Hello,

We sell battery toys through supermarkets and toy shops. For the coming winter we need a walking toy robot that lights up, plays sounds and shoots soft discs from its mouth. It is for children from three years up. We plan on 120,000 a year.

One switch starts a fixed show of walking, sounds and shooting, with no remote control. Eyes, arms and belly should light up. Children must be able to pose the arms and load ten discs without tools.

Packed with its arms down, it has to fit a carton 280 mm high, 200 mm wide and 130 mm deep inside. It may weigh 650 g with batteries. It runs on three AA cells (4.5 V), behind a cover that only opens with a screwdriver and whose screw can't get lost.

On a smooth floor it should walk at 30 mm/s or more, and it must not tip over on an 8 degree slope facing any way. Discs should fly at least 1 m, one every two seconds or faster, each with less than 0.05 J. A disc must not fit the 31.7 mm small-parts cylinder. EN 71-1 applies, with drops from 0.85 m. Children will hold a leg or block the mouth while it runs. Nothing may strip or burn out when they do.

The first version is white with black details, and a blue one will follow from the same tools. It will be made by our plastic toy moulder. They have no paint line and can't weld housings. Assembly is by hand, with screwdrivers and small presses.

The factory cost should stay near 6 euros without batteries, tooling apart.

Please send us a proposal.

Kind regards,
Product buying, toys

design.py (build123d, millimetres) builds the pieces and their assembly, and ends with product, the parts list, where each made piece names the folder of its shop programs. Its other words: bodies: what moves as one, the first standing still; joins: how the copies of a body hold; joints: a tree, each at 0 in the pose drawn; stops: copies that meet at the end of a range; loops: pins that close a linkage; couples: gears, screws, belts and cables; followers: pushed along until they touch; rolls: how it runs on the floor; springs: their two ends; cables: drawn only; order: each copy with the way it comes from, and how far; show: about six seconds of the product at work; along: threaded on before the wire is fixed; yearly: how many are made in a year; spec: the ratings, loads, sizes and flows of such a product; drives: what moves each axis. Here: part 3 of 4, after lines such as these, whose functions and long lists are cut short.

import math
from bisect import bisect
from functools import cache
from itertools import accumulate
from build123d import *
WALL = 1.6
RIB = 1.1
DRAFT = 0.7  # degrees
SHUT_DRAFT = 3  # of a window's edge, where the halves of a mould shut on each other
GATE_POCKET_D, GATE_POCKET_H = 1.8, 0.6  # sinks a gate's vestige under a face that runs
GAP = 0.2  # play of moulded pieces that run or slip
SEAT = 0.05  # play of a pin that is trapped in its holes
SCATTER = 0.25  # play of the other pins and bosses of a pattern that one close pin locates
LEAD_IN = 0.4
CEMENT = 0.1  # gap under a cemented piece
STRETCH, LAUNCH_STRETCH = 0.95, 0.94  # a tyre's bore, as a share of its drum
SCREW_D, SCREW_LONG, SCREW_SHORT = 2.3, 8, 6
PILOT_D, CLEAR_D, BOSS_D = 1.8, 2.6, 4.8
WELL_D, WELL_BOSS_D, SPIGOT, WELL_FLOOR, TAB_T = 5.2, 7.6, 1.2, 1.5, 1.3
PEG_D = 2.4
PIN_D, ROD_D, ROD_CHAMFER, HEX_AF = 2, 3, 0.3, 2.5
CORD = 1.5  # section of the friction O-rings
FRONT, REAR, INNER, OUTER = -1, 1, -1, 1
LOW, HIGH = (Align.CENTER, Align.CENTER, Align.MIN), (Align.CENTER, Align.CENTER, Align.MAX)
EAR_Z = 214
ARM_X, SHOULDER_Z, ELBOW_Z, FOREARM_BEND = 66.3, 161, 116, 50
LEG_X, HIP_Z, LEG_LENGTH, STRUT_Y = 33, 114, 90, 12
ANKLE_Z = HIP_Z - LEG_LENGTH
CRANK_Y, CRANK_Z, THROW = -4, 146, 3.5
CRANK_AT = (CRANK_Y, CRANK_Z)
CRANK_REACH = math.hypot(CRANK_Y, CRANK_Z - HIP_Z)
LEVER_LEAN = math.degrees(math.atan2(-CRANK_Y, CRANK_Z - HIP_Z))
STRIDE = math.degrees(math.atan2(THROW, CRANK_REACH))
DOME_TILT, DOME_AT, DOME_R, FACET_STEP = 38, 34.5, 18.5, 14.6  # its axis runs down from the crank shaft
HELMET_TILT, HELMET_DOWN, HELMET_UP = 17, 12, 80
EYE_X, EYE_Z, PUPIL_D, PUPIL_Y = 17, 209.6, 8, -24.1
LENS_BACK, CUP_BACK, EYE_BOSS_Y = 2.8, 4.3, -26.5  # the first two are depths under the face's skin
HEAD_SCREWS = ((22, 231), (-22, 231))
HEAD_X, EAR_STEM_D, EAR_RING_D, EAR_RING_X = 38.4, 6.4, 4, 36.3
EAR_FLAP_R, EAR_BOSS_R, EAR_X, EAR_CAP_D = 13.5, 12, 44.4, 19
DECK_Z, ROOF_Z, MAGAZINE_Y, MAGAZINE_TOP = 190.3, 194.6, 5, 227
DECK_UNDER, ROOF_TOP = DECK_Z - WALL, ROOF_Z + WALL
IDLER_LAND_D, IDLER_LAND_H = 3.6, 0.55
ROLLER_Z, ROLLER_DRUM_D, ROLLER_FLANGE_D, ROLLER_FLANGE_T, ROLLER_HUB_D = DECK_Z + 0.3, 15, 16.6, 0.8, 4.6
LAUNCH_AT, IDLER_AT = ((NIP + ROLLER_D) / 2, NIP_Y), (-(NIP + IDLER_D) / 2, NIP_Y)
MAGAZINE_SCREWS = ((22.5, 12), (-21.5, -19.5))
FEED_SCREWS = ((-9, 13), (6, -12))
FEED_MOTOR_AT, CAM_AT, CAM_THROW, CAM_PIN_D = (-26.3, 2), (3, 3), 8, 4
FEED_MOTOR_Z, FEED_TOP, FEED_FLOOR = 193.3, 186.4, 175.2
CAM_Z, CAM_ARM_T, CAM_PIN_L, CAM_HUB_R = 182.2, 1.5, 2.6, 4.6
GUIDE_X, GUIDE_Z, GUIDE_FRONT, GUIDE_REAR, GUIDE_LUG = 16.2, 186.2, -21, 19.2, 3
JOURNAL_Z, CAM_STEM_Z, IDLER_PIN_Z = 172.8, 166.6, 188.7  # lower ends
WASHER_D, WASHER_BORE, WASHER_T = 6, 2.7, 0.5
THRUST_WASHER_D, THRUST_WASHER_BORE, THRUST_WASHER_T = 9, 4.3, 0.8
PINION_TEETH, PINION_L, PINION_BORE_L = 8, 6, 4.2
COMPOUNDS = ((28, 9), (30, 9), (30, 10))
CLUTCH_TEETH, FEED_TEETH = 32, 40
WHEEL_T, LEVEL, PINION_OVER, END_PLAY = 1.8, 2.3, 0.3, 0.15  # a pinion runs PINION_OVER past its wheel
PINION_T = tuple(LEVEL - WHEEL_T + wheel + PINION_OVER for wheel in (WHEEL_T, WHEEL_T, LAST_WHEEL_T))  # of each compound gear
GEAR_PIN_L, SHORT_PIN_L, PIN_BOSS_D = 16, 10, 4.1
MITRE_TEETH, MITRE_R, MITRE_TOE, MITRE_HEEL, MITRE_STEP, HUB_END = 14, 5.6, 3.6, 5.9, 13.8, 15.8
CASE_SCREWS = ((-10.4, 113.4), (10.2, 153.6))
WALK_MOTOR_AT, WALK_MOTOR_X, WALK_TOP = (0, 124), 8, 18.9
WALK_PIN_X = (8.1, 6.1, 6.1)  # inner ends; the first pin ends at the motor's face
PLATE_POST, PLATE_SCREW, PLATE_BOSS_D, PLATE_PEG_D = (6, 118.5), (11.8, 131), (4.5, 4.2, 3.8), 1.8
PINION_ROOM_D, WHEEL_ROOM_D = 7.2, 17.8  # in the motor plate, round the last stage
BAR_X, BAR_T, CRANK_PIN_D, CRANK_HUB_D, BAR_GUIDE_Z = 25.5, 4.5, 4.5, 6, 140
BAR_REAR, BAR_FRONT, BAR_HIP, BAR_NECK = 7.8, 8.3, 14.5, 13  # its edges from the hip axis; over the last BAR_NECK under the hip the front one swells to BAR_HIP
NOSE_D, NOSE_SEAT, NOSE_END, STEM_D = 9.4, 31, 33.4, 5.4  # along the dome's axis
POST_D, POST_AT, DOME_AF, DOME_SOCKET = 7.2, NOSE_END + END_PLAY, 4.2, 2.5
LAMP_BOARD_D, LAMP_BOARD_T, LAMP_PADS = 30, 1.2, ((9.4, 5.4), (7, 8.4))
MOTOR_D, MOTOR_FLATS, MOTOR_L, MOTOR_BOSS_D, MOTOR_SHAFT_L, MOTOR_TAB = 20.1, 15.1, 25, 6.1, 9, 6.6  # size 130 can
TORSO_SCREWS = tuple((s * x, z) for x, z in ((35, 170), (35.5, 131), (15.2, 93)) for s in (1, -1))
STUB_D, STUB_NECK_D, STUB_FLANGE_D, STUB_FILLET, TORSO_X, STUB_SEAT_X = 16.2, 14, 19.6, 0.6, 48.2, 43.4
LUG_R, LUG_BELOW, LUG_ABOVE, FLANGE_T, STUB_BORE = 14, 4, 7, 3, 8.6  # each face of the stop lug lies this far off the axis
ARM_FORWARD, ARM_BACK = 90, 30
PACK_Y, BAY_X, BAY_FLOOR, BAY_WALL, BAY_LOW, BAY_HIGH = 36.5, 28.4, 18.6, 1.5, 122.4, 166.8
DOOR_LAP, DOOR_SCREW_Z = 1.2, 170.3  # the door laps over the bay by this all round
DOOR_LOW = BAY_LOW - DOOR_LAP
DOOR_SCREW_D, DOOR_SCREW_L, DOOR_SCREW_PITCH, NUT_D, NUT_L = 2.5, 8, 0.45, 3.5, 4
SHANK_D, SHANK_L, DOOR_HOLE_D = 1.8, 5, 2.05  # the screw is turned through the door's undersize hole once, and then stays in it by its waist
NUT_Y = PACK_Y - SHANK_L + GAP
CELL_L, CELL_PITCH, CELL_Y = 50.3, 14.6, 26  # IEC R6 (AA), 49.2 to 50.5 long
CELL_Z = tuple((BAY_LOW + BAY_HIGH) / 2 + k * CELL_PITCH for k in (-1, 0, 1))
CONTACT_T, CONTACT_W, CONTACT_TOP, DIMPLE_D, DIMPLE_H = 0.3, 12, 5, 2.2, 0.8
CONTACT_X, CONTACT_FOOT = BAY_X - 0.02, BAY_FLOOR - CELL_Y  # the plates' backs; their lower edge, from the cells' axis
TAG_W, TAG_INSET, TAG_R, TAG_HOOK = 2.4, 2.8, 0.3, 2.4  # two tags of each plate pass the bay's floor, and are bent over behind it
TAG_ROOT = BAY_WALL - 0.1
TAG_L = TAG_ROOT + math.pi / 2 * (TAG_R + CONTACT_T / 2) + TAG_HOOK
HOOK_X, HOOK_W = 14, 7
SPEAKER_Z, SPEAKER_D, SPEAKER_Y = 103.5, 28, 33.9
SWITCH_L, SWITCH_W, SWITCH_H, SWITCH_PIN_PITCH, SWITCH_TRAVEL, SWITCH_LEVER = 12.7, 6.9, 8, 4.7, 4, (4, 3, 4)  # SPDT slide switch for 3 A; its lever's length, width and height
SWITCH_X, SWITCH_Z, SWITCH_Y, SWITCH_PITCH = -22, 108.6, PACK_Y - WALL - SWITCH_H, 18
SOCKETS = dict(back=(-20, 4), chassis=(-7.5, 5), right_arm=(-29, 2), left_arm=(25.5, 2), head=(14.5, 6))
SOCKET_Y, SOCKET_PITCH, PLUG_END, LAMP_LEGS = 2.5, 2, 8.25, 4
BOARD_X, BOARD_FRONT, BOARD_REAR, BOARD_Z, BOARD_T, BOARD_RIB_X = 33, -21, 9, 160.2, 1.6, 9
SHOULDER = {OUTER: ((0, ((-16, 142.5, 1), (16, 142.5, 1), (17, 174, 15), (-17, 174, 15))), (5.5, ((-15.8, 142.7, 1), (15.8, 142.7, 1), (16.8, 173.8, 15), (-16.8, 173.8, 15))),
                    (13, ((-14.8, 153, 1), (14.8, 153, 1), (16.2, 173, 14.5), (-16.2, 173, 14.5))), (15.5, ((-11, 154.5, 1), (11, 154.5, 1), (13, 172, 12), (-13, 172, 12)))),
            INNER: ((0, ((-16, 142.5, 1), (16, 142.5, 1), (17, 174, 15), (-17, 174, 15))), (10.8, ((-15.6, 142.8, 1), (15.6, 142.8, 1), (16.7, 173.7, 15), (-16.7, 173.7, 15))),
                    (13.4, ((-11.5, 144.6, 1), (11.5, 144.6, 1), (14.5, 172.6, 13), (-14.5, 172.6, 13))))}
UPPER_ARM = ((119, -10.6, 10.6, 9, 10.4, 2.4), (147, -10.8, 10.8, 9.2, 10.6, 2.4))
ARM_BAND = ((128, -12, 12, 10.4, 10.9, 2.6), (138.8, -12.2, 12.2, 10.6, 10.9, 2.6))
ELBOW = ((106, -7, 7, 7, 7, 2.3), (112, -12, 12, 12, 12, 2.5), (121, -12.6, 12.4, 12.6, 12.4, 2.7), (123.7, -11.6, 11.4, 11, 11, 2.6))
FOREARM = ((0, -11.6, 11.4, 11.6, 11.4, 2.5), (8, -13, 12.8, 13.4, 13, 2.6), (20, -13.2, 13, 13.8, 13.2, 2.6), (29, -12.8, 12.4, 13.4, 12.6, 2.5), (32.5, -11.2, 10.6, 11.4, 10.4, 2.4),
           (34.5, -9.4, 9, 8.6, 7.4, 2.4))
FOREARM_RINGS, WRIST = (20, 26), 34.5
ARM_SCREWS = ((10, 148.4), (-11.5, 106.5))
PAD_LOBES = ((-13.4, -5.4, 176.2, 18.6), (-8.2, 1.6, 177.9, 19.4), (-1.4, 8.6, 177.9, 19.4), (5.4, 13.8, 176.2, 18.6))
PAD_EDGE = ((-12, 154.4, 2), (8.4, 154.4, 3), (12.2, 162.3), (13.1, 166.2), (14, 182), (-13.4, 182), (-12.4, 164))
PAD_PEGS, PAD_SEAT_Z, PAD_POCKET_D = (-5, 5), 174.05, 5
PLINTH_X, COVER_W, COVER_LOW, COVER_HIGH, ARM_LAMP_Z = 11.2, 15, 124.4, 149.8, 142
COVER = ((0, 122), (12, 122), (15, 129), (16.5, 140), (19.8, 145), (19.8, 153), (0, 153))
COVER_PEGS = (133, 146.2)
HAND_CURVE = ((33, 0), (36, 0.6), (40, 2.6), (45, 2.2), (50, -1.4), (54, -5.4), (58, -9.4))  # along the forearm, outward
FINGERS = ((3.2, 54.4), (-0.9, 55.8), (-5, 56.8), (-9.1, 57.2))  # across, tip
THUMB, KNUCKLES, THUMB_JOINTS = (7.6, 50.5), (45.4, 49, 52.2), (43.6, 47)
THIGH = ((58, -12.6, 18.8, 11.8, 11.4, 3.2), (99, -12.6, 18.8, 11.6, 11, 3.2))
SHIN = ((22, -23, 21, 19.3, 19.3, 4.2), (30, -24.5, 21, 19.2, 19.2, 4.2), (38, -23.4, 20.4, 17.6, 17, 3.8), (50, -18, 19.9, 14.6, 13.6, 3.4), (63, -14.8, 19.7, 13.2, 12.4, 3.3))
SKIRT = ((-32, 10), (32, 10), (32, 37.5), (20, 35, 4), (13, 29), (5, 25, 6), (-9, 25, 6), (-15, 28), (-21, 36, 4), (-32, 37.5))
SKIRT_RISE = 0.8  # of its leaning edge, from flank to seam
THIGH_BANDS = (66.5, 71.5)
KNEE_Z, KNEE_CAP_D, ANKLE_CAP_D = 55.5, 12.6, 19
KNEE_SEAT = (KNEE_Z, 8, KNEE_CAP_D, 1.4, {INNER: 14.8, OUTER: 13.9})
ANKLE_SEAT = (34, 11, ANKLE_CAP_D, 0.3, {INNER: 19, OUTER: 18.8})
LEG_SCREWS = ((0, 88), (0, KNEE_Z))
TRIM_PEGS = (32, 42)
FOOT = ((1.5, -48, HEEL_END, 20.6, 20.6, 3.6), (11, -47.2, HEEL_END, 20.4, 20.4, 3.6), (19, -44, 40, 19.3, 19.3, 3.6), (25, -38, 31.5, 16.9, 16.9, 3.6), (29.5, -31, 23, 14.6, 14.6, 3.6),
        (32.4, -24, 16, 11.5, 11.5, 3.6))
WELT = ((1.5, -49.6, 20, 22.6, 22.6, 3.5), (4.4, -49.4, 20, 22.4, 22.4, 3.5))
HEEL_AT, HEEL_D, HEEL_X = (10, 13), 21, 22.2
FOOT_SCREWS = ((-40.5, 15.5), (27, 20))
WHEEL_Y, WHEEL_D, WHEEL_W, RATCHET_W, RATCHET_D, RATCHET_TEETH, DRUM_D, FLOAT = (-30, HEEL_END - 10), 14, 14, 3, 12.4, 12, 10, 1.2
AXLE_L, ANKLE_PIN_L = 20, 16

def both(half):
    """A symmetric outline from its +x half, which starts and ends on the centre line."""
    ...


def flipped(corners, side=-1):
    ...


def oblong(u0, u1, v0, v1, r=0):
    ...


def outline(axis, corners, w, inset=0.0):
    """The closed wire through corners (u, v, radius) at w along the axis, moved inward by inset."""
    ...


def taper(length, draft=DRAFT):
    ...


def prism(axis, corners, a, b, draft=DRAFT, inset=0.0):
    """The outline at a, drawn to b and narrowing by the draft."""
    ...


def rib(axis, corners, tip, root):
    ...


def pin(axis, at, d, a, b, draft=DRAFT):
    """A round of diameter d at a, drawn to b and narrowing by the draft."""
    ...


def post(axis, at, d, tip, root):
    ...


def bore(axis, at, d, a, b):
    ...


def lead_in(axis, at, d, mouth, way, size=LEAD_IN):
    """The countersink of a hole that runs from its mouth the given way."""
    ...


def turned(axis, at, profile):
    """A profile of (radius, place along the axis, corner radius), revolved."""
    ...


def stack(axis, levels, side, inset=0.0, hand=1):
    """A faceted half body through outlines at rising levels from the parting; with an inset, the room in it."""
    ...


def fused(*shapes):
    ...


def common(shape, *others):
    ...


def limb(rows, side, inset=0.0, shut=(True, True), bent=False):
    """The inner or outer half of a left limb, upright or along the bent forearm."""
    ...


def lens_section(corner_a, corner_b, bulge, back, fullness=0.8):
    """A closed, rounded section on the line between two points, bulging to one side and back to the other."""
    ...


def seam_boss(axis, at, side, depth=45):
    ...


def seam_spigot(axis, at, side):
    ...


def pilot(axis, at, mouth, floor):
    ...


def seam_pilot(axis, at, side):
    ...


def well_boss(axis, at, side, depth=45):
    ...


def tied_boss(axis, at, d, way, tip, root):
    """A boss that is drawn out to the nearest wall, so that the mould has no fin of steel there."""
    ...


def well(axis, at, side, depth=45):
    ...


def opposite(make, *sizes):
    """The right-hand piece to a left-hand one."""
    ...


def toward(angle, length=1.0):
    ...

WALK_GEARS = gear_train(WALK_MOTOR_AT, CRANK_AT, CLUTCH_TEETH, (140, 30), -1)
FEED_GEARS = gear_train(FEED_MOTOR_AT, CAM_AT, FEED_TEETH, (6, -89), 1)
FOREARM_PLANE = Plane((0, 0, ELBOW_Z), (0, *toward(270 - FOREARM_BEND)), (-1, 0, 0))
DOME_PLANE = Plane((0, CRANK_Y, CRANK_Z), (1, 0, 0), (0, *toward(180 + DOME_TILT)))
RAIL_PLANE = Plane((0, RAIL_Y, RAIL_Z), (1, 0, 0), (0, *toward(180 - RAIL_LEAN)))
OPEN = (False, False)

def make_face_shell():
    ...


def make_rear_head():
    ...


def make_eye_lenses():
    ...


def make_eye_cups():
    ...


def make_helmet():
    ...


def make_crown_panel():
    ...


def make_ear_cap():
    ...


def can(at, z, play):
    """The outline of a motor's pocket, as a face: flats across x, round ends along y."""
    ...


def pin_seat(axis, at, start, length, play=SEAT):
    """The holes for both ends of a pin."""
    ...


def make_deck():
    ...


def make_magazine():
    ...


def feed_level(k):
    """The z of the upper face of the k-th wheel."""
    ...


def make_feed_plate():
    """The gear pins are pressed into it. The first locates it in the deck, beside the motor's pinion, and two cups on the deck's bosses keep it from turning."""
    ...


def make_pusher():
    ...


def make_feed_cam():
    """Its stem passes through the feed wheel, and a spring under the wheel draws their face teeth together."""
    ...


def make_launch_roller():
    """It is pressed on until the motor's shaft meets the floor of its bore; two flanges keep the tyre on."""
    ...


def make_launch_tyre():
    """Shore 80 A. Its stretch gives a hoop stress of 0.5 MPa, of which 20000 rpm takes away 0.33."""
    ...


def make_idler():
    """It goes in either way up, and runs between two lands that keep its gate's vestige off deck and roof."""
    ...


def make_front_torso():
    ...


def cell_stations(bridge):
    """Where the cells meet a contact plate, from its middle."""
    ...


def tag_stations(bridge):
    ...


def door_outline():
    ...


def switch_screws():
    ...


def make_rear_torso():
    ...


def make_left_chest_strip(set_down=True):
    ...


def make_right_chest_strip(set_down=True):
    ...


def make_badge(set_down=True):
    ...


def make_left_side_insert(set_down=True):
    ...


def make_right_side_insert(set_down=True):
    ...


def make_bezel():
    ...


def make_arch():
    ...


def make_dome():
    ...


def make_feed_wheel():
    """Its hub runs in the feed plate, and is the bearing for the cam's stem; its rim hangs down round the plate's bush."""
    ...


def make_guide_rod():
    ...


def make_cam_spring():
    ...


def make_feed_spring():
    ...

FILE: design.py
def make_motor_plate():
    """Carries the motor's boss and the inner ends of the gear pins, and is screwed into the gear case. The motor's face shuts the first pin in.
    It is located by the third pin in a close hole, and by the first in a slot that points to the third."""
    corners = ((-10.2, 123, 3), (-5, 116.4, 2), (9, 116.2, 2), (14.4, 127, 2), (14.4, 135, 2), (9.5, 146.4, 2), (4.8, 146.4, 1.5), (3.6, 139.4, 3), (-10.2, 133, 2.5))
    face, (first, second, third) = WALK_MOTOR_X + WALL, WALK_GEARS[1:4]
    mouths = [WALK_TOP - k * LEVEL - WHEEL_T - PINION_T[k] - END_PLAY for k in range(3)]
    slot = Plane((WALK_MOTOR_X, *first), (0, third[0] - first[0], third[1] - first[1]), (1, 0, 0))
    with BuildPart() as plate:
        add([prism("x", corners, WALK_MOTOR_X, face, 0), bore("x", third, PINION_ROOM_D + 2 * RIB, WALK_MOTOR_X - WALL, face)])
        add([bore("x", third, PINION_ROOM_D, WALK_MOTOR_X, face + 1), bore("x", CRANK_AT, WHEEL_ROOM_D, 0, face + 1)], mode=Mode.SUBTRACT)
        add([post("x", at, d, mouth, face - 0.5) for at, d, mouth in zip((first, second), PLATE_BOSS_D, mouths)])
        add([bore("x", second, PLATE_BOSS_D[1], WALK_PIN_X[1] - 1, face - 1), post("x", third, PLATE_BOSS_D[2], WALK_PIN_X[2] - 1, mouths[2])])
        for at, x, mouth, play in zip((second, third), WALK_PIN_X[1:], mouths[1:], (SCATTER, SEAT)):
            add([pin_seat("x", at, x, GEAR_PIN_L, play), lead_in("x", at, PIN_D, mouth, -1)], mode=Mode.SUBTRACT)
        with BuildSketch(slot):
            SlotCenterToCenter(2 * SCATTER, PIN_D + SEAT)
        extrude(amount=mouths[0] - WALK_MOTOR_X, mode=Mode.SUBTRACT)
        chamfer(plate.faces().sort_by(Axis.X)[-1].inner_wires()[0].edges(), LEAD_IN)
        add([bore("x", WALK_MOTOR_AT, MOTOR_BOSS_D + 0.1, 0, 20), bore("x", PLATE_POST, PLATE_PEG_D + SCATTER, 0, 20), lead_in("x", PLATE_POST, PLATE_PEG_D + SCATTER, face, -1, GAP),
             bore("x", PLATE_SCREW, CLEAR_D, 0, 20)], mode=Mode.SUBTRACT)
    return plate.part


# ======== Leg members and rollers
def make_leg_bar():
    """Flat on x = y = 0 at the hip; +y is up and +x to the rear."""
    foot, knee = -LEG_LENGTH - 4.8, LEG_SCREWS[0][1] - HIP_Z - 6
    top = [tuple(Vector(s * 5.5, CRANK_REACH + THROW + 5.4).rotate(Axis.Z, LEVER_LEAN))[:2] for s in (1, -1)]
    with BuildPart() as bar:
        with BuildSketch():
            add(Face(outline("z", ((-4.6, foot, 3.4), (4.6, foot, 3.4), (BAR_REAR, knee, 40), (BAR_REAR, 0, 30), (*top[0], 5), (*top[1], 5),
                                   (-BAR_HIP, 0, 8), (-BAR_FRONT, -BAR_NECK, 8), (-BAR_FRONT, knee, 40)), 0)))
            with Locations(toward(90 + LEVER_LEAN, CRANK_REACH)):
                SlotCenterToCenter(2 * THROW + 0.6, CRANK_PIN_D + 0.15, rotation=90 + LEVER_LEAN, mode=Mode.SUBTRACT)
            with Locations((0, 0), (0, -LEG_LENGTH)):
                Circle((ROD_D + 0.15) / 2, mode=Mode.SUBTRACT)
            with Locations(*[(y, z - HIP_Z) for y, z in LEG_SCREWS]):
                Circle((BOSS_D + GAP) / 2, mode=Mode.SUBTRACT)
        extrude(amount=BAR_T, dir=(0, 0, 1))
    return bar.part


def make_strut():
    with BuildPart() as strut:
        with BuildSketch():
            with Locations((0, -LEG_LENGTH / 2)):
                Rectangle(4, LEG_LENGTH)
            with Locations((0, 0), (0, -LEG_LENGTH)):
                Circle(3.4)
                Circle((ROD_D + 0.15) / 2, mode=Mode.SUBTRACT)
        extrude(amount=BAR_T)
    return strut.part


def make_foot_roller():
    """The ratchet has a gap on +x."""
    pitch, tip, root = 360 / RATCHET_TEETH, RATCHET_D / 2, RATCHET_D / 2 - 1.1
    corners = [toward(pitch * (k + 0.5 + part), r) for k in range(RATCHET_TEETH) for part, r in ((-0.26, root), (-0.14, tip), (0.14, tip), (0.26, root))]
    with BuildPart() as roller:
        add(prism("z", corners, 0, RATCHET_W))
        add(pin("z", (0, 0), DRUM_D, RATCHET_W, WHEEL_W))
        add(post("z", (0, 0), DRUM_D - 2.9, RATCHET_W + 1, WHEEL_W + 1).cut(post("z", (0, 0), 4.3, WHEEL_W + 2, 0)), mode=Mode.SUBTRACT)
        add(post("z", (0, 0), PIN_D + 0.1, -0.1, WHEEL_W + 1), mode=Mode.SUBTRACT)
    return roller.part


def make_foot_tyre():
    wide = WHEEL_W - RATCHET_W - 1.5
    with BuildPart() as tyre:
        Cylinder(WHEEL_D / 2, wide, align=LOW)
        add(pin("z", (0, 0), DRUM_D * STRETCH, 0, wide), mode=Mode.SUBTRACT)
    return tyre.part


# ======== Battery door, contacts and boards
def make_battery_door():
    inner = PACK_Y - WALL
    with BuildPart() as door:
        add(prism("y", door_outline(), inner, PACK_Y, 0, 0.05))
        for s in (1, -1):
            add(prism("y", oblong(s * HOOK_X - HOOK_W / 2, s * HOOK_X + HOOK_W / 2, DOOR_LOW - 1.4, BAY_LOW + 2.5), inner - 1.3, inner, 0))
            add(prism("y", oblong(s * HOOK_X - RIB / 2, s * HOOK_X + RIB / 2, BAY_LOW + 4, BAY_HIGH - 3), inner + 0.5, CELL_Y + 7.3, 0))  # ribs keep the cells down
        add(bore("y", (0, DOOR_SCREW_Z), DOOR_HOLE_D, 30, 40), mode=Mode.SUBTRACT)
    return door.part


def make_switch_keeper():
    """Clamps the switch against the back wall, so that a push on the lever doesn't load its pins."""
    with BuildPart() as keeper:
        with BuildSketch():
            SlotCenterToCenter(SWITCH_PITCH, 5.4)
            with GridLocations(SWITCH_PITCH, 0, 2, 1):
                Circle(CLEAR_D / 2, mode=Mode.SUBTRACT)
            with GridLocations(SWITCH_PIN_PITCH, 0, 3, 1):
                Circle(0.8, mode=Mode.SUBTRACT)
        extrude(amount=-TAB_T)
    return keeper.part


def contact_flat(bridge):
    """The corners of a plate, about the cells' axis; its tags point to -y."""
    half, end = (CONTACT_W + bridge * CELL_PITCH) / 2, CONTACT_FOOT - TAG_L
    corners = [(half, CONTACT_TOP, 1.5), (-half, CONTACT_TOP, 1.5), (-half, CONTACT_FOOT, 0.5)]
    for x in tag_stations(bridge):
        corners += [(x - TAG_W / 2, CONTACT_FOOT, 0.15), (x - TAG_W / 2, end, 0.5), (x + TAG_W / 2, end, 0.5), (x + TAG_W / 2, CONTACT_FOOT, 0.15)]
    return corners + [(half, CONTACT_FOOT, 0.5)]

def contact(bridge, set_down):
    """As stamped, or with its tags bent over. A dimple meets a cell's plus end, or centres a spring."""
    root = CONTACT_FOOT - TAG_ROOT
    with BuildPart() as piece:
        add(prism("z", contact_flat(bridge), 0, CONTACT_T, 0))
        for x in cell_stations(bridge):
            add(pin("z", (x, 0), DIMPLE_D + 2 * DIMPLE_H, CONTACT_T, CONTACT_T + DIMPLE_H, 45))
            add(pin("z", (x, 0), DIMPLE_D + 2 * DIMPLE_H, 0, DIMPLE_H, 45), mode=Mode.SUBTRACT)
        for x in tag_stations(bridge) * set_down:
            left, right, hinge = x - TAG_W / 2, x + TAG_W / 2, Axis((0, root, -TAG_R), (1, 0, 0))
            add(prism("z", oblong(left - 0.5, right + 0.5, root - TAG_L, root), -1, 1, 0), mode=Mode.SUBTRACT)
            add(Solid.revolve(Face(outline("y", oblong(left, right, 0, CONTACT_T), root)), 90, hinge))
            add(prism("z", ((left, root), (left, root - TAG_HOOK, 0.5), (right, root - TAG_HOOK, 0.5), (right, root)), 0, CONTACT_T, 0).rotate(hinge, 90))
    return piece.part


def make_end_contact(set_down=True):
    return contact(False, set_down)


def make_bridge_contact(set_down=True):
    return contact(True, set_down)


def board_outline():
    notch = BOARD_FRONT + 2
    return both(((0, BOARD_FRONT), (BOARD_RIB_X - 1, BOARD_FRONT), (BOARD_RIB_X - 1, notch, 0.6), (BOARD_RIB_X + 1, notch, 0.6), (BOARD_RIB_X + 1, BOARD_FRONT), (BOARD_X, BOARD_FRONT, 1), (BOARD_X, BOARD_REAR, 1), (0, BOARD_REAR)))


def make_main_board():
    with BuildPart() as board:
        add(prism("z", board_outline(), 0, BOARD_T, 0))
    return board.part


def make_lamp_board():
    with BuildPart() as board:
        Cylinder(LAMP_BOARD_D / 2, LAMP_BOARD_T, align=LOW)
        Hole(NOSE_D / 2 + 0.08)
    return board.part


# ======== Arms: the left one is drawn, with +x outward
def plinth(inset=0.0):
    return prism("x", oblong(-COVER_W / 2 - 0.3, COVER_W / 2 + 0.3, COVER_LOW - 2, COVER_HIGH + 1, 2), 2, PLINTH_X - inset, DRAFT, inset)


@cache
def arm_form(side, inset=0.0):
    forms = [stack("x", SHOULDER[side], side, 1.15 * inset), limb(UPPER_ARM, side, inset, OPEN), limb(ELBOW, side, inset), limb(FOREARM, side, inset, (False, True), True)]
    if side == OUTER:
        forms += [plinth(inset), turned("x", (0, SHOULDER_Z + 0.8), ((0, 6), (11.5 - inset, 6), (11.1 - inset, 19.6 - inset, 5 - inset), (0, 22 - inset)))]
    else:
        face = TORSO_X - ARM_X + 0.3 + inset
        forms.append(turned("x", (0, SHOULDER_Z), ((0, -8), (12.6 - inset, -8), (10.2 - inset, face), (0, face))))
        forms.append(prism("x", oblong(-4.5, 5.6, 144.8, 156.6, 1), -8, face + 0.2 * (inset > 0), DRAFT, inset))
    return fused(*forms)


def arm_reliefs(side):
    reliefs = [limb(ARM_BAND, side)]
    for t in FOREARM_RINGS:
        ring = prism("z", oblong(t - 0.6, t + 0.6, -20, 20), 0, -side * 16, 0.55).moved(FOREARM_PLANE.location)
        reliefs.append(common(limb(FOREARM, side, -0.35, (False, True), True), ring))
    for proud, reach in ((0.7, 2.6), (0.35, 5.4)):  # steps in the band
        reliefs.append(common(limb(ARM_BAND, side, -proud, OPEN), prism("x", oblong(-20, 20, ARM_BAND[0][0] + 0.5, ARM_BAND[1][0] - 0.5), 0, side * reach)))
    for y in (-1, 1):  # the plate under the pad, and its border
        for grow, face in ((0, 17.1), (1.4, 16.7)):
            plate = prism("y", flipped(((-1, 144.8 - grow), (4.4 + grow, 144.8 - grow, 0.6), (7.6 + 1.4 * grow, 153.4 - grow / 7, 0.4), (-1, 153.4 - grow / 7)), side), y * 14, y * 20, 0)
            reliefs.append(common(plate, prism("x", oblong(-face, face, 140, 160), 0, side * 12, 2)))
    if side == OUTER:
        reliefs.append(turned("x", (0, ELBOW_Z), ((0, 11), (6.2, 11), (6, 15.4, 1.6), (0, 16.6))))
    else:
        reliefs.append(turned("x", (0, ELBOW_Z), ((0, -11), (6.2, -11), (6, -14.9, 0.8), (0, -14.9))))
    return reliefs


def wrist_slot(side, grow=0.0):
    return prism("z", oblong(WRIST - 4, WRIST + 2, -5.15, 5.15), side, -side * (2.15 + grow), 0, -grow).moved(FOREARM_PLANE.location)


def arm_seam_holes(side, grow=0.0):
    return [wrist_slot(side, grow), *(bore("z", (0, y), PEG_D + 0.1 + 2 * grow, 169, 180) for y in PAD_PEGS)]


@cache
def make_left_outer_arm():
    with BuildPart() as arm:
        add([arm_form(OUTER), *arm_reliefs(OUTER)])
        add(arm_form(OUTER, WALL).cut(*(seam_boss("x", at, OUTER, 25) for at in ARM_SCREWS)), mode=Mode.SUBTRACT)
        add([seam_spigot("x", at, OUTER) for at in ARM_SCREWS])
        add([*arm_seam_holes(OUTER), *(seam_pilot("x", at, OUTER) for at in ARM_SCREWS)], mode=Mode.SUBTRACT)
        add([bore("x", (0, ARM_LAMP_Z), 3 + CEMENT, 8, 13), *(bore("x", (0, z), PEG_D - 0.3, 8, 13) for z in COVER_PEGS)], mode=Mode.SUBTRACT)
    return arm.part


@cache
def make_left_inner_arm():
    face, seat, r = TORSO_X - ARM_X + 0.5, STUB_SEAT_X - ARM_X - 0.1, STUB_D / 2
    stub = ((0, face), (r, face), (r, face - 1.9), (STUB_NECK_D / 2, face - 1.9, STUB_FILLET), (STUB_NECK_D / 2, face - 3.9, STUB_FILLET), (r, face - 3.9), (r, seat), (STUB_FLANGE_D / 2, seat),
            (STUB_FLANGE_D / 2, seat - FLANGE_T, 0.5), (0, seat - FLANGE_T))  # journal, O-ring groove and flange
    upper = [Vector(y, LUG_ABOVE).rotate(Axis.Z, -ARM_BACK) for y in (math.sqrt(LUG_R ** 2 - LUG_ABOVE ** 2), 3)]
    lug = ((6, -LUG_BELOW), (math.sqrt(LUG_R ** 2 - LUG_BELOW ** 2), -LUG_BELOW), *((p.X, p.Y) for p in upper))
    with BuildPart() as arm:
        add([arm_form(INNER), *arm_reliefs(INNER), turned("x", (0, SHOULDER_Z), stub)])
        add(prism("x", [(y, SHOULDER_Z + z) for y, z in lug], seat, seat - FLANGE_T, 0))  # stop lug
        add(arm_form(INNER, WALL).cut(tied_boss("x", ARM_SCREWS[0], WELL_BOSS_D, (4, -3), 2, -25), well_boss("x", ARM_SCREWS[1], INNER, 25)), mode=Mode.SUBTRACT)
        add([*arm_seam_holes(INNER), pin("x", (0, SHOULDER_Z), STUB_BORE, -12, -28), *(cut for at in ARM_SCREWS for cut in well("x", at, INNER, 25))], mode=Mode.SUBTRACT)
    return arm.part


def make_right_outer_arm():
    return opposite(make_left_outer_arm)


def make_right_inner_arm():
    return opposite(make_left_inner_arm)


def saddle(x, top, depth):
    """A section of the pad across the shoulder."""
    return outline("x", ((-depth - 0.5, 150), (depth + 0.5, 150), (depth - 0.2, top, depth - 2), (0.2 - depth, top, depth - 2)), x)


def pad_seat(grow=0.0):
    return prism("x", ((-17.4, 145), (17.4, 145), (17, PAD_SEAT_Z, 15), (-17, PAD_SEAT_Z, 15)), -20, 20, 0, -grow)


@cache
def make_left_shoulder_pad():
    with BuildPart() as pad:
        for x0, x1, top, depth in PAD_LOBES:
            add(Solid.make_loft([saddle(x, top - drop, depth - drop) for x, drop in ((x0, 0.2 if x0 < -10 else 1.3), ((x0 + x1) / 2, 0), (x1, 0.2 if x1 > 10 else 1.3))]))
        add(prism("z", oblong(-8.6, 6.8, -20.25, 20.25, 1), 152, 157.6, 1.5))  # the bar under the lobes
        add(prism("y", PAD_EDGE, -30, 30, 0), mode=Mode.INTERSECT)
        add(pad_seat().cut(*(bore("z", (0, y), PEG_D, 171, 180) for y in PAD_PEGS)), mode=Mode.SUBTRACT)
        add(pin("z", (0, 0), PAD_POCKET_D, PAD_SEAT_Z - 1, PAD_SEAT_Z + GATE_POCKET_H, 3), mode=Mode.SUBTRACT)  # over the gates of the arm's halves
    return pad.part


def make_right_shoulder_pad():
    return opposite(make_left_shoulder_pad)


def cover_form(inset=0.0):
    plan = prism("x", oblong(-COVER_W / 2, COVER_W / 2, COVER_LOW, COVER_HIGH, 3), PLINTH_X - (inset > 0), 24, 4, inset)
    return common(plan, prism("y", COVER, -12, 12, 0, inset))


def make_arm_cover():
    with BuildPart() as cover:
        add(cover_form())
        for y in (-3.4, 0, 3.4):  # ribs
            add(common(prism("y", COVER, -12, 12, 0, -0.5), prism("x", oblong(y - 0.8, y + 0.8, COVER_LOW + 3, COVER_HIGH - 1.5, 0.6), PLINTH_X + 1, 24)))
        add(cover_form(1.2).cut(*(post("x", (0, z), PEG_D + 0.6, PLINTH_X, 22) for z in COVER_PEGS)), mode=Mode.SUBTRACT)
        add([bore("x", (0, z), PEG_D - 0.4, PLINTH_X - 2, PLINTH_X + 0.5) for z in COVER_PEGS])
    return cover.part


def hand_curl(t):
    for (t0, x0), (t1, x1) in zip(HAND_CURVE, HAND_CURVE[1:]):
        if t <= t1:
            return x0 + (x1 - x0) * (t - t0) / (t1 - t0)
    return HAND_CURVE[-1][1]


def hand_loft(rows):
    """Rows: place along the forearm, both edges across, half thickness."""
    return Solid.make_loft([lens_section(Vector(t, q0, -hand_curl(t)), Vector(t, q1, -hand_curl(t)), Vector(0, 0, -h), Vector(0, 0, h), 0.6) for t, q0, q1, h in rows])


@cache
def make_left_hand():
    """Along x from the elbow; the back of the hand faces -z."""
    with BuildPart() as hand:
        add(hand_loft(((WRIST + 1, -7.4, 7.6, 2.5), (40, -10.2, 8, 2.3), (45, -11, 5.6, 2.2), (47, -10.6, 4.8, 1.7))))
        for q, tip in (*FINGERS, THUMB):
            half = 2.5 if (q, tip) == THUMB else 2.2
            start = 37 if (q, tip) == THUMB else 42
            places = [start + (tip - 0.8 - start) * k / 4 for k in range(5)]
            add(hand_loft([(t, q - half, q + half, 1.7 if t == start else 2.7) for t in places] + [(tip, q - half + 0.4, q + half - 0.4, 2)]))
        for t in KNUCKLES:
            back = -hand_curl(t) - 2.7
            add(prism("z", oblong(t - 0.4, t + 0.4, -13, 5.2), back - 2, back + 0.75, 3), mode=Mode.SUBTRACT)
        for t in THUMB_JOINTS:
            back, edge = -hand_curl(t) - 2.7, THUMB[0] + 2.5
            add([prism("z", oblong(t - 0.4, t + 0.4, THUMB[0] - 2, 13), back - 2, back + 0.75, 3), prism("z", oblong(t - 0.35, t + 0.35, edge - 0.5, 13), back - 2, back + 8, 0)], mode=Mode.SUBTRACT)
        for way, root, flange in ((1, 6.2, 3.8), (-1, 3.8, 3.8)):
            add(prism("z", oblong(WRIST + GAP, WRIST + 2.6, -8.2, 8.2, 0.6), 0, way * root, 2))
            add(prism("z", oblong(WRIST - 2.4, WRIST + 0.6, -5, 5), 0, way * 2, 1))  # neck and flange, trapped in the wrist
            add(prism("z", oblong(WRIST - 3.5, WRIST - WALL - 0.25, -6.6, 6.6, 0.5), 0, way * flange, 1))
    return hand.part


def make_right_hand():
    left = make_left_hand()
    with BuildPart() as hand:
        add(left.mirror(Plane.XY))
    return hand.part


# ======== Legs and feet: the left ones are drawn, with +x outward
def skirt_cut(side, grow=0.0):
    return prism("x", SKIRT, -side * 2, side * 30, SHUT_DRAFT, -SKIRT_RISE - grow)


@cache
def leg_form(side, inset=0.0):
    forms = [limb(THIGH, side, inset, OPEN), limb(SHIN, side, inset, (False, True))]
    if side == OUTER:
        forms.append(prism("x", oblong(-5.2, 9.2, 79.8, 97.2, 3), 8, 12.2 - inset, 8, inset))
    return fused(*forms)


def cap_plane(z, lean, x, way):
    out, up = toward(lean)
    return Plane((way * x, 0, z), x_dir=Vector(0, 0.6, 0) + Vector(-way * up, 0, out) * 0.8, z_dir=(way * out, 0, up))


def cap_seat(side, z, lean, cap_d, margin, x):
    """A leaning pad, and a spigot that tapers more than it leans."""
    plane = cap_plane(z, lean, x[side], side)
    pad = pin("x", (0, z), cap_d + 2 * margin + 0.6, side * (x[side] - 6), side * (x[side] + 3), 3).split(plane, Keep.BOTTOM)
    return pad.fuse(pin("z", (0, 0), cap_d - 2 - CEMENT + 2 * taper(0.5, 15), -0.5, 1.2, 15).moved(plane.location))


def leg_reliefs(side):
    thigh, shin = limb(THIGH, side, -0.7, OPEN), limb(SHIN, side, -0.7, (False, True))
    reliefs = [common(thigh, prism("x", oblong(-20, 25, z - 1.3, z + 1.3), 0, side * 20)) for z in THIGH_BANDS]
    reliefs.append(common(shin, prism("x", oblong(-30, -8, 30, 62.5), 0, side * 7.4)))  # shin plate
    reliefs.append(common(limb(SHIN, side, -1.3, (False, True)), prism("y", flipped(((-1, 38.4), (4.8, 38.4, 2.6), (4.8, 44, 2.6), (-1, 44)), side), -18, -30, 0)))
    for z, y in ((41, -16.5), (50.5, -12)):  # straps and their buckles
        reliefs.append(common(limb(SHIN, side, -0.5, (False, True)), prism("x", oblong(-30, y, z - 1.6, z + 1.6), side * 3, side * 25)))
        reliefs.append(common(limb(SHIN, side, -1.0, (False, True)), prism("x", ((y - 1.8, z - 2.8), (y + 1, z - 2.8), (y + 3, z), (y + 1, z + 2.8), (y - 1.8, z + 2.8)), side * 3, side * 25)))
    reliefs.append(prism("x", ((-1.6, -0.02), (-50, -0.02), (-50, -9), (-1.6, -4)), 0, side * 2.4).moved(RAIL_PLANE.location))
    reliefs.append(pin("x", (-10.8, 95), 7.6, 0, side * 9.6, 1))  # mock hinge of the piston
    return reliefs + [cap_seat(side, *KNEE_SEAT), cap_seat(side, *ANKLE_SEAT)]


def trim_holes(grow=0.0):
    return [Solid.make_cylinder(PEG_D / 2 + 0.05 + grow, 8, Plane(RAIL_PLANE.from_local_coords((0, -down, -6)), z_dir=RAIL_PLANE.z_dir)) for down in TRIM_PEGS]


def leg_half(side):
    bar_in, bar_out = BAR_X - LEG_X, BAR_X + BAR_T - LEG_X
    if side == OUTER:  # its bosses pass through the leg bar and clamp it against the wells of the inner half
        inside = [post("x", at, BOSS_D + 1, bar_out, 25) for at in LEG_SCREWS]
        proud = [shape for at in LEG_SCREWS for shape in (post("x", at, BOSS_D + 1, bar_out, 0.5), post("x", at, BOSS_D - 0.06, bar_in + 0.1, bar_out + 0.5))]
        holes = [pilot("x", at, bar_in - 0.5, 6) for at in LEG_SCREWS]
    else:
        inside = [post("x", at, WELL_BOSS_D, bar_in, -25) for at in LEG_SCREWS]
        proud, holes = [], [cut for at in LEG_SCREWS for cut in (bore("x", at, CLEAR_D, 0, -12), post("x", at, WELL_D, bar_in - WELL_FLOOR, -25))]
    half_space = Solid.make_box(40, 100, 120, Plane((-40 * (side < 0), -50, 0)))
    with BuildPart() as leg:
        add([leg_form(side), *leg_reliefs(side)])
        add(half_space, mode=Mode.INTERSECT)
        add(leg_form(side, WALL).cut(*inside), mode=Mode.SUBTRACT)
        if proud:
            add(proud)
        add([skirt_cut(side), *holes, *trim_holes()], mode=Mode.SUBTRACT)
    return leg.part


@cache
def make_left_outer_leg():
    return leg_half(OUTER)


@cache
def make_left_inner_leg():
    return leg_half(INNER)


def make_right_outer_leg():
    return opposite(make_left_outer_leg)


def make_right_inner_leg():
    return opposite(make_left_inner_leg)


def make_shin_trim():
    """A mock piston; its flat back lies on z = 0 and it hangs down along -y."""
    block = lambda inset: both(((0, -50.4 + inset), (4.4 - inset, -50.4 + inset, 1.5), (5.2 - inset, -36), (5.7 - inset, -34.5), (5.7 - inset, -25.4 - inset, 1.5), (0, -25.4 - inset)))
    bellows = [(r, -y) for k in range(8) for r, y in ((2.7, 9.6 + 2 * k), (3.2, 10.6 + 2 * k))]
    rod = turned("y", (0, 0.6), ((0, -1.4), (3, -1.8, 2.2), (3, -9), *bellows, (2.7, -26.5), (0, -26.5)))
    with BuildPart() as trim:
        add(Solid.make_loft([outline("z", block(0), 0), outline("z", block(0), 2.8, 0.1), outline("z", block(0), 4.4, 1.3)], ruled=True))
        add(rod.split(Plane.XY))
        add(prism("z", block(1.5), -1, 2.8).cut(*(bore("z", (0, -down), PEG_D + 1, -2, 5) for down in TRIM_PEGS)), mode=Mode.SUBTRACT)
        add([bore("z", (0, -down), PEG_D, -2.6, 1) for down in TRIM_PEGS])
    return trim.part


def cap(d, high, centre_d, centre_high):
    with BuildPart() as piece:
        add(turned("z", (0, 0), ((d / 2, 0), (d / 2 - 0.1, high, 0.7), (centre_d / 2, high), (centre_d / 2 - 0.3, centre_high, 0.3), (0, centre_high), (0, 1.3), (d / 2 - 1 - taper(1.3, 15), 1.3), (d / 2 - 1, 0))))
    return piece.part


def make_knee_cap():
    return cap(KNEE_CAP_D, 2.3, 7, 2.7)


def make_ankle_cap():
    return cap(ANKLE_CAP_D, 2.3, 13, 2.9)


def heel_drum(side, inset=0.0):
    x = side * (HEEL_X - inset)
    return turned("x", HEEL_AT, ((0, side * 10), (HEEL_D / 2 + 0.2 - inset, side * 10), (HEEL_D / 2 - inset, x, 2.2 - inset), (0, x)))


@cache
def foot_form(side, inset=0.0):
    return limb(FOOT, side, inset).fuse(heel_drum(side, inset))


def foot_windows(side, grow=0.0):
    windows = [prism("x", oblong(y - 7.2 - FLOAT, y + 7.2, -1, 3.9), -side, side * (WHEEL_W / 2 + 0.3 + grow), SHUT_DRAFT, -grow) for y in WHEEL_Y]
    reach = LEG_X - BAR_X + 0.6 if side == INNER else 0
    return windows + [prism("x", oblong(-7.7, STRUT_Y + 5.9, 28.2, 36), 1, -reach - grow, SHUT_DRAFT, -grow)] * (side == INNER)


def foot_half(side):
    bar_face = BAR_X - LEG_X - 0.3 if side == INNER else BAR_X + BAR_T - LEG_X + 0.3
    pivots, wheel_face, axle_z = [(0, ANKLE_Z), (STRUT_Y, ANKLE_Z)], side * (WHEEL_W / 2 + 0.3), WHEEL_D / 2
    inside = [rib("x", oblong(y - FLOAT - 2.4, y + 2.4, 2, axle_z + 2.4, 1), wheel_face, side * 25) for y in WHEEL_Y]
    inside += [post("x", at, 5.6, bar_face, side * 25) for at in pivots]
    holes = [prism("x", oblong(y - FLOAT - 1.05, y + 1.05, axle_z - 1.08, axle_z + 1.08, 0.9), 0, side * (AXLE_L / 2 + GAP), 0) for y in WHEEL_Y]
    holes += [pin("x", at, ROD_D + 0.2, bar_face - side * 0.2, (BAR_X + BAR_T / 2 - LEG_X) + side * (ANKLE_PIN_L / 2 + 0.1)) for at in pivots]
    if side == INNER:  # the fixed teeth lock the rollers when their axles float forward
        tooth = lambda y: ((y, axle_z - 0.4), (y, axle_z + 0.4), (y - 3.5, axle_z + 1.5), (y - 3.5, 2), (y - 2.2, 2), (y - 2.2, axle_z - 1.1))
        inside += [rib("x", tooth(y - RATCHET_D / 2 - 0.35), RATCHET_W - WHEEL_W / 2 - 0.6, -25) for y in WHEEL_Y]
        inside += [well_boss("x", at, side, 25) for at in FOOT_SCREWS]
        holes += [cut for at in FOOT_SCREWS for cut in well("x", at, side, 25)]
    else:
        inside += [seam_boss("x", at, side, 25) for at in FOOT_SCREWS]
        holes += [seam_pilot("x", at, side) for at in FOOT_SCREWS]
    panel = prism("z", flipped(((0, -60), (9.6, -60), (9.4, -29), (24, -27), (24, -21), (0, -21)), side), 4, 33, 0)
    with BuildPart() as foot:
        add(foot_form(side))
        add(common(limb(WELT, side), prism("x", oblong(-60, -18, 1.9, 8), 0, side * 25)))
        add(prism("x", oblong(-50.6, -44, 1.7, 4.8, 0.8), 0, side * 12.4))  # toe bumper
        add(common(limb(FOOT, side, -0.5), panel))
        add(foot_form(side, WALL).cut(*inside), mode=Mode.SUBTRACT)
        if side == OUTER:
            add([*(seam_spigot("x", at, side) for at in FOOT_SCREWS), *(post("x", at, 5.6, bar_face, 0.5) for at in pivots)])
        add([*foot_windows(side), *holes], mode=Mode.SUBTRACT)
    return foot.part


@cache
def make_left_outer_foot():
    return foot_half(OUTER)


@cache
def make_left_inner_foot():
    return foot_half(INNER)


def make_right_outer_foot():
    return opposite(make_left_outer_foot)


def make_right_inner_foot():
    return opposite(make_left_inner_foot)


# ======== Bought parts
def make_motor():
    cap, turn = 5, Rot(0, 0, 90)
    with BuildPart() as motor:
        extrude(can((0, 0), 0, 0).moved(turn), cap - MOTOR_L, dir=(0, 0, 1))
        fillet(motor.faces().sort_by(Axis.Z)[-1].edges(), 0.9)
        extrude(can((0, 0), cap - MOTOR_L, -0.5).moved(turn), -cap, dir=(0, 0, 1))
        Cylinder(MOTOR_BOSS_D / 2, 1.6, align=LOW)
        Cylinder(PIN_D / 2 + 0.02, 5.2, mode=Mode.SUBTRACT)
        with Locations((0, 0, -MOTOR_L)):
            Cylinder(MOTOR_BOSS_D / 2, 1.5, align=HIGH)
            with Locations((MOTOR_TAB, 0), (-MOTOR_TAB, 0)):
                Box(0.4, 2, 3, align=HIGH)
    return motor.part


def make_motor_shaft():
    with BuildPart() as shaft:
        add(bore("z", (0, 0), PIN_D, -2.5, MOTOR_SHAFT_L))
        chamfer(shaft.edges().group_by(Axis.Z)[-1], 0.2)
    return shaft.part


def make_launch_motor():
    """The same can with a faster winding."""
    return make_motor()


def make_launch_motor_shaft():
    return make_motor_shaft()


def tapping_screw(length):
    r = SCREW_D / 2
    with BuildPart() as screw:
        add(turned("z", (0, 0), ((0, -length), (0.2, -length), (r, 1.84 - length), (r, 0), (2.2, 0), (2.2, 1.1), (1.45, 1.9), (0, 1.9))))
        with Locations((0, 0, 1.9)):
            Box(2.2, 0.5, 2, mode=Mode.SUBTRACT)
            Box(0.5, 2.2, 2, mode=Mode.SUBTRACT)
    return screw.part


def make_screw():
    return tapping_screw(SCREW_LONG)


def make_short_screw():
    return tapping_screw(SCREW_SHORT)


def make_door_screw():
    r, waist = DOOR_SCREW_D / 2, SHANK_D / 2
    with BuildPart() as screw:
        add(turned("z", (0, 0), ((0, -DOOR_SCREW_L), (r - 0.3, -DOOR_SCREW_L), (r, 0.3 - DOOR_SCREW_L), (r, -SHANK_L), (waist, -SHANK_L), (waist, 0), (2 * r, 0), (2 * r, 0.9), (1.45, 2.1), (0, 2.1))))
        with Locations((0, 0, 2.1)):
            Box(2.4, 0.5, 2.4, mode=Mode.SUBTRACT)
            Box(0.5, 2.4, 2.4, mode=Mode.SUBTRACT)
    return screw.part


def make_door_insert():
    with BuildPart() as insert:
        Cylinder(NUT_D / 2, NUT_L, align=HIGH)
        Hole(DOOR_SCREW_D / 2)
    return insert.part


def washer(d, hole, thick):
    with BuildPart() as piece:
        Cylinder(d / 2, thick, align=LOW)
        Hole(hole / 2)
    return piece.part


def make_washer():
    return washer(WASHER_D, WASHER_BORE, WASHER_T)


def make_thrust_washer():
    return washer(THRUST_WASHER_D, THRUST_WASHER_BORE, THRUST_WASHER_T)


def dowel(d, length):
    with BuildPart() as piece:
        Cylinder(d / 2, length, align=LOW)
        chamfer(piece.edges().filter_by(GeomType.CIRCLE), d / 10)
    return piece.part


def make_gear_pin():
    return dowel(PIN_D, GEAR_PIN_L)


def make_short_pin():
    return dowel(PIN_D, SHORT_PIN_L)


def make_axle():
    return dowel(PIN_D, AXLE_L)


def make_ankle_pin():
    return dowel(ROD_D, ANKLE_PIN_L)


def o_ring(d):
    with BuildPart() as ring:
        Torus((d + CORD) / 2, CORD / 2)
    return ring.part


def make_shoulder_ring():
    return o_ring(STUB_NECK_D)


def make_ear_ring():
    return o_ring(EAR_RING_D)


def lamp(d, flange_d, high):
    with BuildPart() as led:
        add(turned("z", (0, 0), ((0, 0), (flange_d / 2, 0), (flange_d / 2, 1), (d / 2, 1), (d / 2, high, d / 2 - 0.1), (0, high))))
        Box(3, 0.5, LAMP_LEGS, align=HIGH)
    return led.part


def make_eye_lamp():
    return lamp(PUPIL_D, PUPIL_D + 1, 5.4)


def make_arm_lamp():
    return lamp(3, 3.8, 5.16)


def make_cell():
    with BuildPart() as cell:
        Cylinder(7.15, CELL_L - 1.2, align=LOW)
        chamfer(cell.edges().filter_by(GeomType.CIRCLE), 0.4)
        Cylinder(2.55, CELL_L, align=LOW)
    return cell.part


def make_speaker():
    r = SPEAKER_D / 2
    with BuildPart() as speaker:
        add(turned("z", (0, 0), ((0, -1.2), (5, -2), (r - 2, -0.6), (r - 2, 0), (r, 0), (r, -1.1), (r - 2.3, -1.1), (11.4, -3.1), (6.75, -3.1), (6.75, -5, 0.5), (0, -5))))
        with Locations((0, 8.9, -3.1)):
            Box(5, 3.6, 0.7, align=HIGH)  # solder pads
    return speaker.part


def make_switch():
    """It stands on z = 0, and the lever slides along x."""
    with BuildPart() as switch:
        Box(SWITCH_L - 0.4, SWITCH_W - 0.4, SWITCH_H, align=LOW)
        with Locations((0, 0, SWITCH_H)):
            Box(SWITCH_L, SWITCH_W, SWITCH_H - 0.8, align=HIGH)  # the steel frame
            Box(SWITCH_LEVER[0] + SWITCH_TRAVEL + 0.2, SWITCH_LEVER[1] + 0.2, 2, mode=Mode.SUBTRACT)
        with GridLocations(SWITCH_PIN_PITCH, 0, 3, 1):
            Box(1.2, 0.4, 3.2, align=HIGH)
    return switch.part


def make_switch_lever():
    long, wide, high = SWITCH_LEVER
    with BuildPart() as lever:
        with Locations((-SWITCH_TRAVEL / 2, 0, SWITCH_H + high)):
            Box(long, wide, high + 0.95, align=HIGH)
    return lever.part


def socket(ways):
    """JST PH, side entry: it stands on z = 0 over its pin row, with its mouth toward +x."""
    with BuildPart() as housing:
        add(prism("z", oblong(-1.35, 6.25, -ways - 0.95, ways + 0.95), 0, 4.8, 0))
        add([prism("z", oblong(1.4, 7, -ways - 0.4, ways + 0.4), 0.5, 4.2, 0), prism("z", oblong(2.4, 7, -0.6, 0.6), 4, 5, 0)], mode=Mode.SUBTRACT)
    return housing.part


def plug(ways):
    with BuildPart() as housing:
        add([prism("z", oblong(1.4, PLUG_END, -ways - 0.42, ways + 0.42), 0.48, 4.22, 0), prism("z", oblong(2.6, 6, -0.5, 0.5), 4, 4.7, 0)])  # the rib keys it
    return housing.part


def make_socket():
    return socket(2)


def make_plug():
    return plug(2)


def make_back_socket():
    return socket(4)


def make_back_plug():
    return plug(4)


def make_chassis_socket():
    return socket(5)


def make_chassis_plug():
    return plug(5)


def make_head_socket():
    return socket(6)


def make_head_plug():
    return plug(6)


# ======== Places
def seat(origin, z, x=None):
    return (Plane(origin, x_dir=x, z_dir=z) if x else Plane(origin, z_dir=z)).location


def swung(y, z, angle):
    """A turn about the x direction through (y, z)."""
    return Pos(0, y, z) * Rot(angle, 0, 0) * Pos(0, -y, -z)


def phases(centres, output_teeth, last):
    """The turn of each gear, from the motor to the output, so that the teeth mesh."""
    turns = [last]
    for k, (wheel, pinion) in reversed(list(enumerate(zip((*(w for w, _ in COMPOUNDS), output_teeth), (PINION_TEETH, *(p for _, p in COMPOUNDS)))))):
        way = math.degrees(math.atan2(centres[k + 1][1] - centres[k][1], centres[k][0] - centres[k + 1][0]))
        turns.insert(0, way + 180 - (180 - (way - turns[0]) * wheel) / pinion)
    return turns


def walk_place(at, x, turn):
    return seat((x, *at), (-1, 0, 0), (0, 1, 0)) * Rot(0, 0, turn)


def feed_place(at, z, turn):
    return seat((*at, z), (0, 0, -1), (1, 0, 0)) * Rot(0, 0, turn)


SIDES = (1, -1)
WALK_TURNS, FEED_TURNS = phases(WALK_GEARS, CLUTCH_TEETH, -LEVER_LEAN), phases(FEED_GEARS, FEED_TEETH, -90)
DOME_TURN = 180 + 180 / MITRE_TEETH + (180 - DOME_TILT + LEVER_LEAN) % (360 / MITRE_TEETH)
DOME = DOME_PLANE.location * Rot(0, 0, DOME_TURN)
HELMET_PLACE = Pos(0, 0, EAR_Z) * Rot(-HELMET_TILT, 0, 0)
ARM = {s: Pos(s * ARM_X, 0, 0) for s in SIDES}
LEG = {s: Pos(s * LEG_X, 0, 0) * swung(0, HIP_Z, -s * STRIDE) for s in SIDES}
STEP = {s: Vector(s * LEG_X, -s * toward(STRIDE, LEG_LENGTH)[1], 0) for s in SIDES}
SETTLE = LEG_LENGTH - toward(STRIDE, LEG_LENGTH)[0]  # at full stride the soles rise by this against the hips
FOOT_PLACE = {s: Pos(STEP[s]) * Pos(0, 0, SETTLE) for s in SIDES}
WHEELS = [(s, y) for s in SIDES for y in WHEEL_Y]


def member(s, y):
    return Pos(s * (BAR_X + BAR_T / 2) - BAR_T / 2, y, HIP_Z) * Rot(-s * STRIDE, 0, 0) * seat((0, 0, 0), (1, 0, 0), (0, 1, 0))


def wheel(s, y, along=0.0):
    return FOOT_PLACE[s] * seat((s * (along - WHEEL_W / 2), y, WHEEL_D / 2), (s, 0, 0), (0, -1, 0))


def contact_place(side, z):
    return seat((side * CONTACT_X, CELL_Y, z), (-side, 0, 0), (0, 0, side))


def socket_place(name):
    return Pos(SOCKETS[name][0], SOCKET_Y, BOARD_Z + BOARD_T) * Rot(0, 0, 90)


SEAM_SEAT = SPIGOT + WELL_FLOOR
SCREWS = {
    "torso": [seat((x, SEAM_SEAT, z), (0, 1, 0)) for x, z in TORSO_SCREWS],
    "head": [seat((x, SEAM_SEAT, z), (0, 1, 0)) for x, z in HEAD_SCREWS],
    "feed": [seat((*at, FEED_FLOOR - WELL_FLOOR), (0, 0, -1)) for at in FEED_SCREWS],
    "case": [seat((-SEAM_SEAT, *at), (-1, 0, 0)) for at in CASE_SCREWS],
    "dome": [DOME * Pos(0, 0, POST_AT + DOME_SOCKET + WELL_FLOOR)],
    **{("arm", s): [ARM[s] * seat((-s * SEAM_SEAT, *at), (-s, 0, 0)) for at in ARM_SCREWS] for s in SIDES},
    **{("leg", s): [LEG[s] * seat((s * (BAR_X - LEG_X - WELL_FLOOR), *at), (-s, 0, 0)) for at in LEG_SCREWS] for s in SIDES},
    **{("foot", s): [FOOT_PLACE[s] * seat((-s * SEAM_SEAT, *at), (-s, 0, 0)) for at in FOOT_SCREWS] for s in SIDES},
}

SHORT_SCREWS = {
    "eyes": [seat((0, EYE_BOSS_Y + 1.2, EYE_Z), (0, 1, 0))],
    "magazine": [seat((*at, DECK_Z + TAB_T), (0, 0, 1)) for at in MAGAZINE_SCREWS],
    "switch": [seat((x, SWITCH_Y - TAB_T, z), (0, -1, 0)) for x, z in switch_screws()],
    "feed cam": [seat((*CAM_AT, CAM_STEM_Z - WASHER_T), (0, 0, -1))],
    "motor plate": [seat((WALK_MOTOR_X, *PLATE_SCREW), (-1, 0, 0))],
}
MOTORS = [seat(origin, way, (0, 1, 0)) for origin, way in (((WALK_MOTOR_X, *WALK_MOTOR_AT), (1, 0, 0)), ((*LAUNCH_AT, ROOF_TOP), (0, 0, -1)), ((*FEED_MOTOR_AT, FEED_MOTOR_Z), (0, 0, -1)))]
SWITCH_PLACE = seat((SWITCH_X, SWITCH_Y, SWITCH_Z), (0, 1, 0), (0, 0, 1))
TWO_WAY = [name for name, (_, ways) in SOCKETS.items() if ways == 2]
CELLS = list(zip((1, -1, 1), CELL_Z))  # the side of each cell's plus end, and its height
PINION_END = MOTOR_SHAFT_L + PINION_L - PINION_BORE_L  # from the motor's face


def copies(piece, places):
    return [Pos(0, 0, -SETTLE) * place * piece for place in places]


def gear_places(k):
    return [walk_place(WALK_GEARS[k], WALK_TOP - (k - 1) * LEVEL, WALK_TURNS[k]), feed_place(FEED_GEARS[k], feed_level(k - 1), FEED_TURNS[k])]


def cap_places(pad):
    z, lean, *_, x = pad
    return [LEG[s] * cap_plane(z, lean, x[way * s], way).location for s in SIDES for way in SIDES]


if __name__ == "__main__":
    HOME = Pos(0, 0, -SETTLE)
    assembly = Compound(children=[
        HOME * make_front_torso(),  # Front torso-1
        HOME * make_rear_torso(),  # Rear torso-1
        HOME * make_left_chest_strip(),  # Left chest strip-1
        HOME * make_right_chest_strip(),  # Right chest strip-1
        HOME * make_badge(),  # Badge-1
        HOME * make_left_side_insert(),  # Left side insert-1
        HOME * make_right_side_insert(),  # Right side insert-1
        HOME * make_bezel(),  # Bezel-1
        HOME * make_arch(),  # Arch-1
        HOME * DOME * Pos(0, 0, DOME_AT) * make_dome(),  # Dome-1
        HOME * make_battery_door(),  # Battery door-1
        HOME * seat((0, PACK_Y, DOOR_SCREW_Z), (0, 1, 0)) * make_door_screw(),  # Door screw-1
        HOME * seat((0, NUT_Y, DOOR_SCREW_Z), (0, 1, 0)) * make_door_insert(),  # Door insert-1
        HOME * make_face_shell(),  # Face shell-1
        HOME * make_rear_head(),  # Rear head-1
        HOME * make_eye_lenses(),  # Eye lenses-1
        HOME * make_eye_cups(),  # Eye cups-1
        *copies(make_eye_lamp(), [seat((s * EYE_X, PUPIL_Y + 1, EYE_Z), (0, -1, 0), (0, 0, 1)) for s in SIDES]),  # Eye lamp
        HOME * HELMET_PLACE * make_helmet(),  # Helmet-1
        HOME * HELMET_PLACE * make_crown_panel(),  # Crown panel-1
        *copies(make_ear_cap(), [seat((s * EAR_X, 0, EAR_Z), (s, 0, 0)) for s in SIDES]),  # Ear cap
        *copies(make_ear_ring(), [seat((s * EAR_RING_X, 0, EAR_Z), (s, 0, 0)) for s in SIDES]),  # Ear ring
        HOME * make_deck(),  # Deck-1
        HOME * make_magazine(),  # Magazine-1
        HOME * make_feed_plate(),  # Feed plate-1
        HOME * make_pusher(),  # Pusher-1
        HOME * seat((GUIDE_X, GUIDE_FRONT - GUIDE_LUG, GUIDE_Z), (0, 1, 0)) * make_guide_rod(),  # Guide rod-1
        HOME * seat((GUIDE_X, GUIDE_FRONT, GUIDE_Z), (0, 1, 0)) * make_feed_spring(),  # Feed spring-1
        HOME * Pos(*CAM_AT, CAM_Z) * Rot(0, 0, 90) * make_feed_cam(),  # Feed cam-1
        HOME * feed_place(CAM_AT, feed_level(3), FEED_TURNS[4]) * make_feed_wheel(),  # Feed wheel-1
        HOME * Pos(*LAUNCH_AT, ROLLER_Z) * make_launch_roller(),  # Launch roller-1
        HOME * Pos(*LAUNCH_AT, ROLLER_Z + ROLLER_FLANGE_T) * make_launch_tyre(),  # Launch tyre-1
        HOME * Pos(*IDLER_AT, DECK_Z + IDLER_LAND_H + END_PLAY) * make_idler(),  # Idler-1
        HOME * Pos(*IDLER_AT, IDLER_PIN_Z) * make_short_pin(),  # Short pin-1
        HOME * Pos(*CAM_AT, JOURNAL_Z - THRUST_WASHER_T) * make_thrust_washer(),  # Thrust washer-1
        HOME * Pos(*CAM_AT, CAM_STEM_Z) * make_cam_spring(),  # Cam spring-1
        HOME * Pos(*CAM_AT, CAM_STEM_Z - WASHER_T) * make_washer(),  # Washer-1
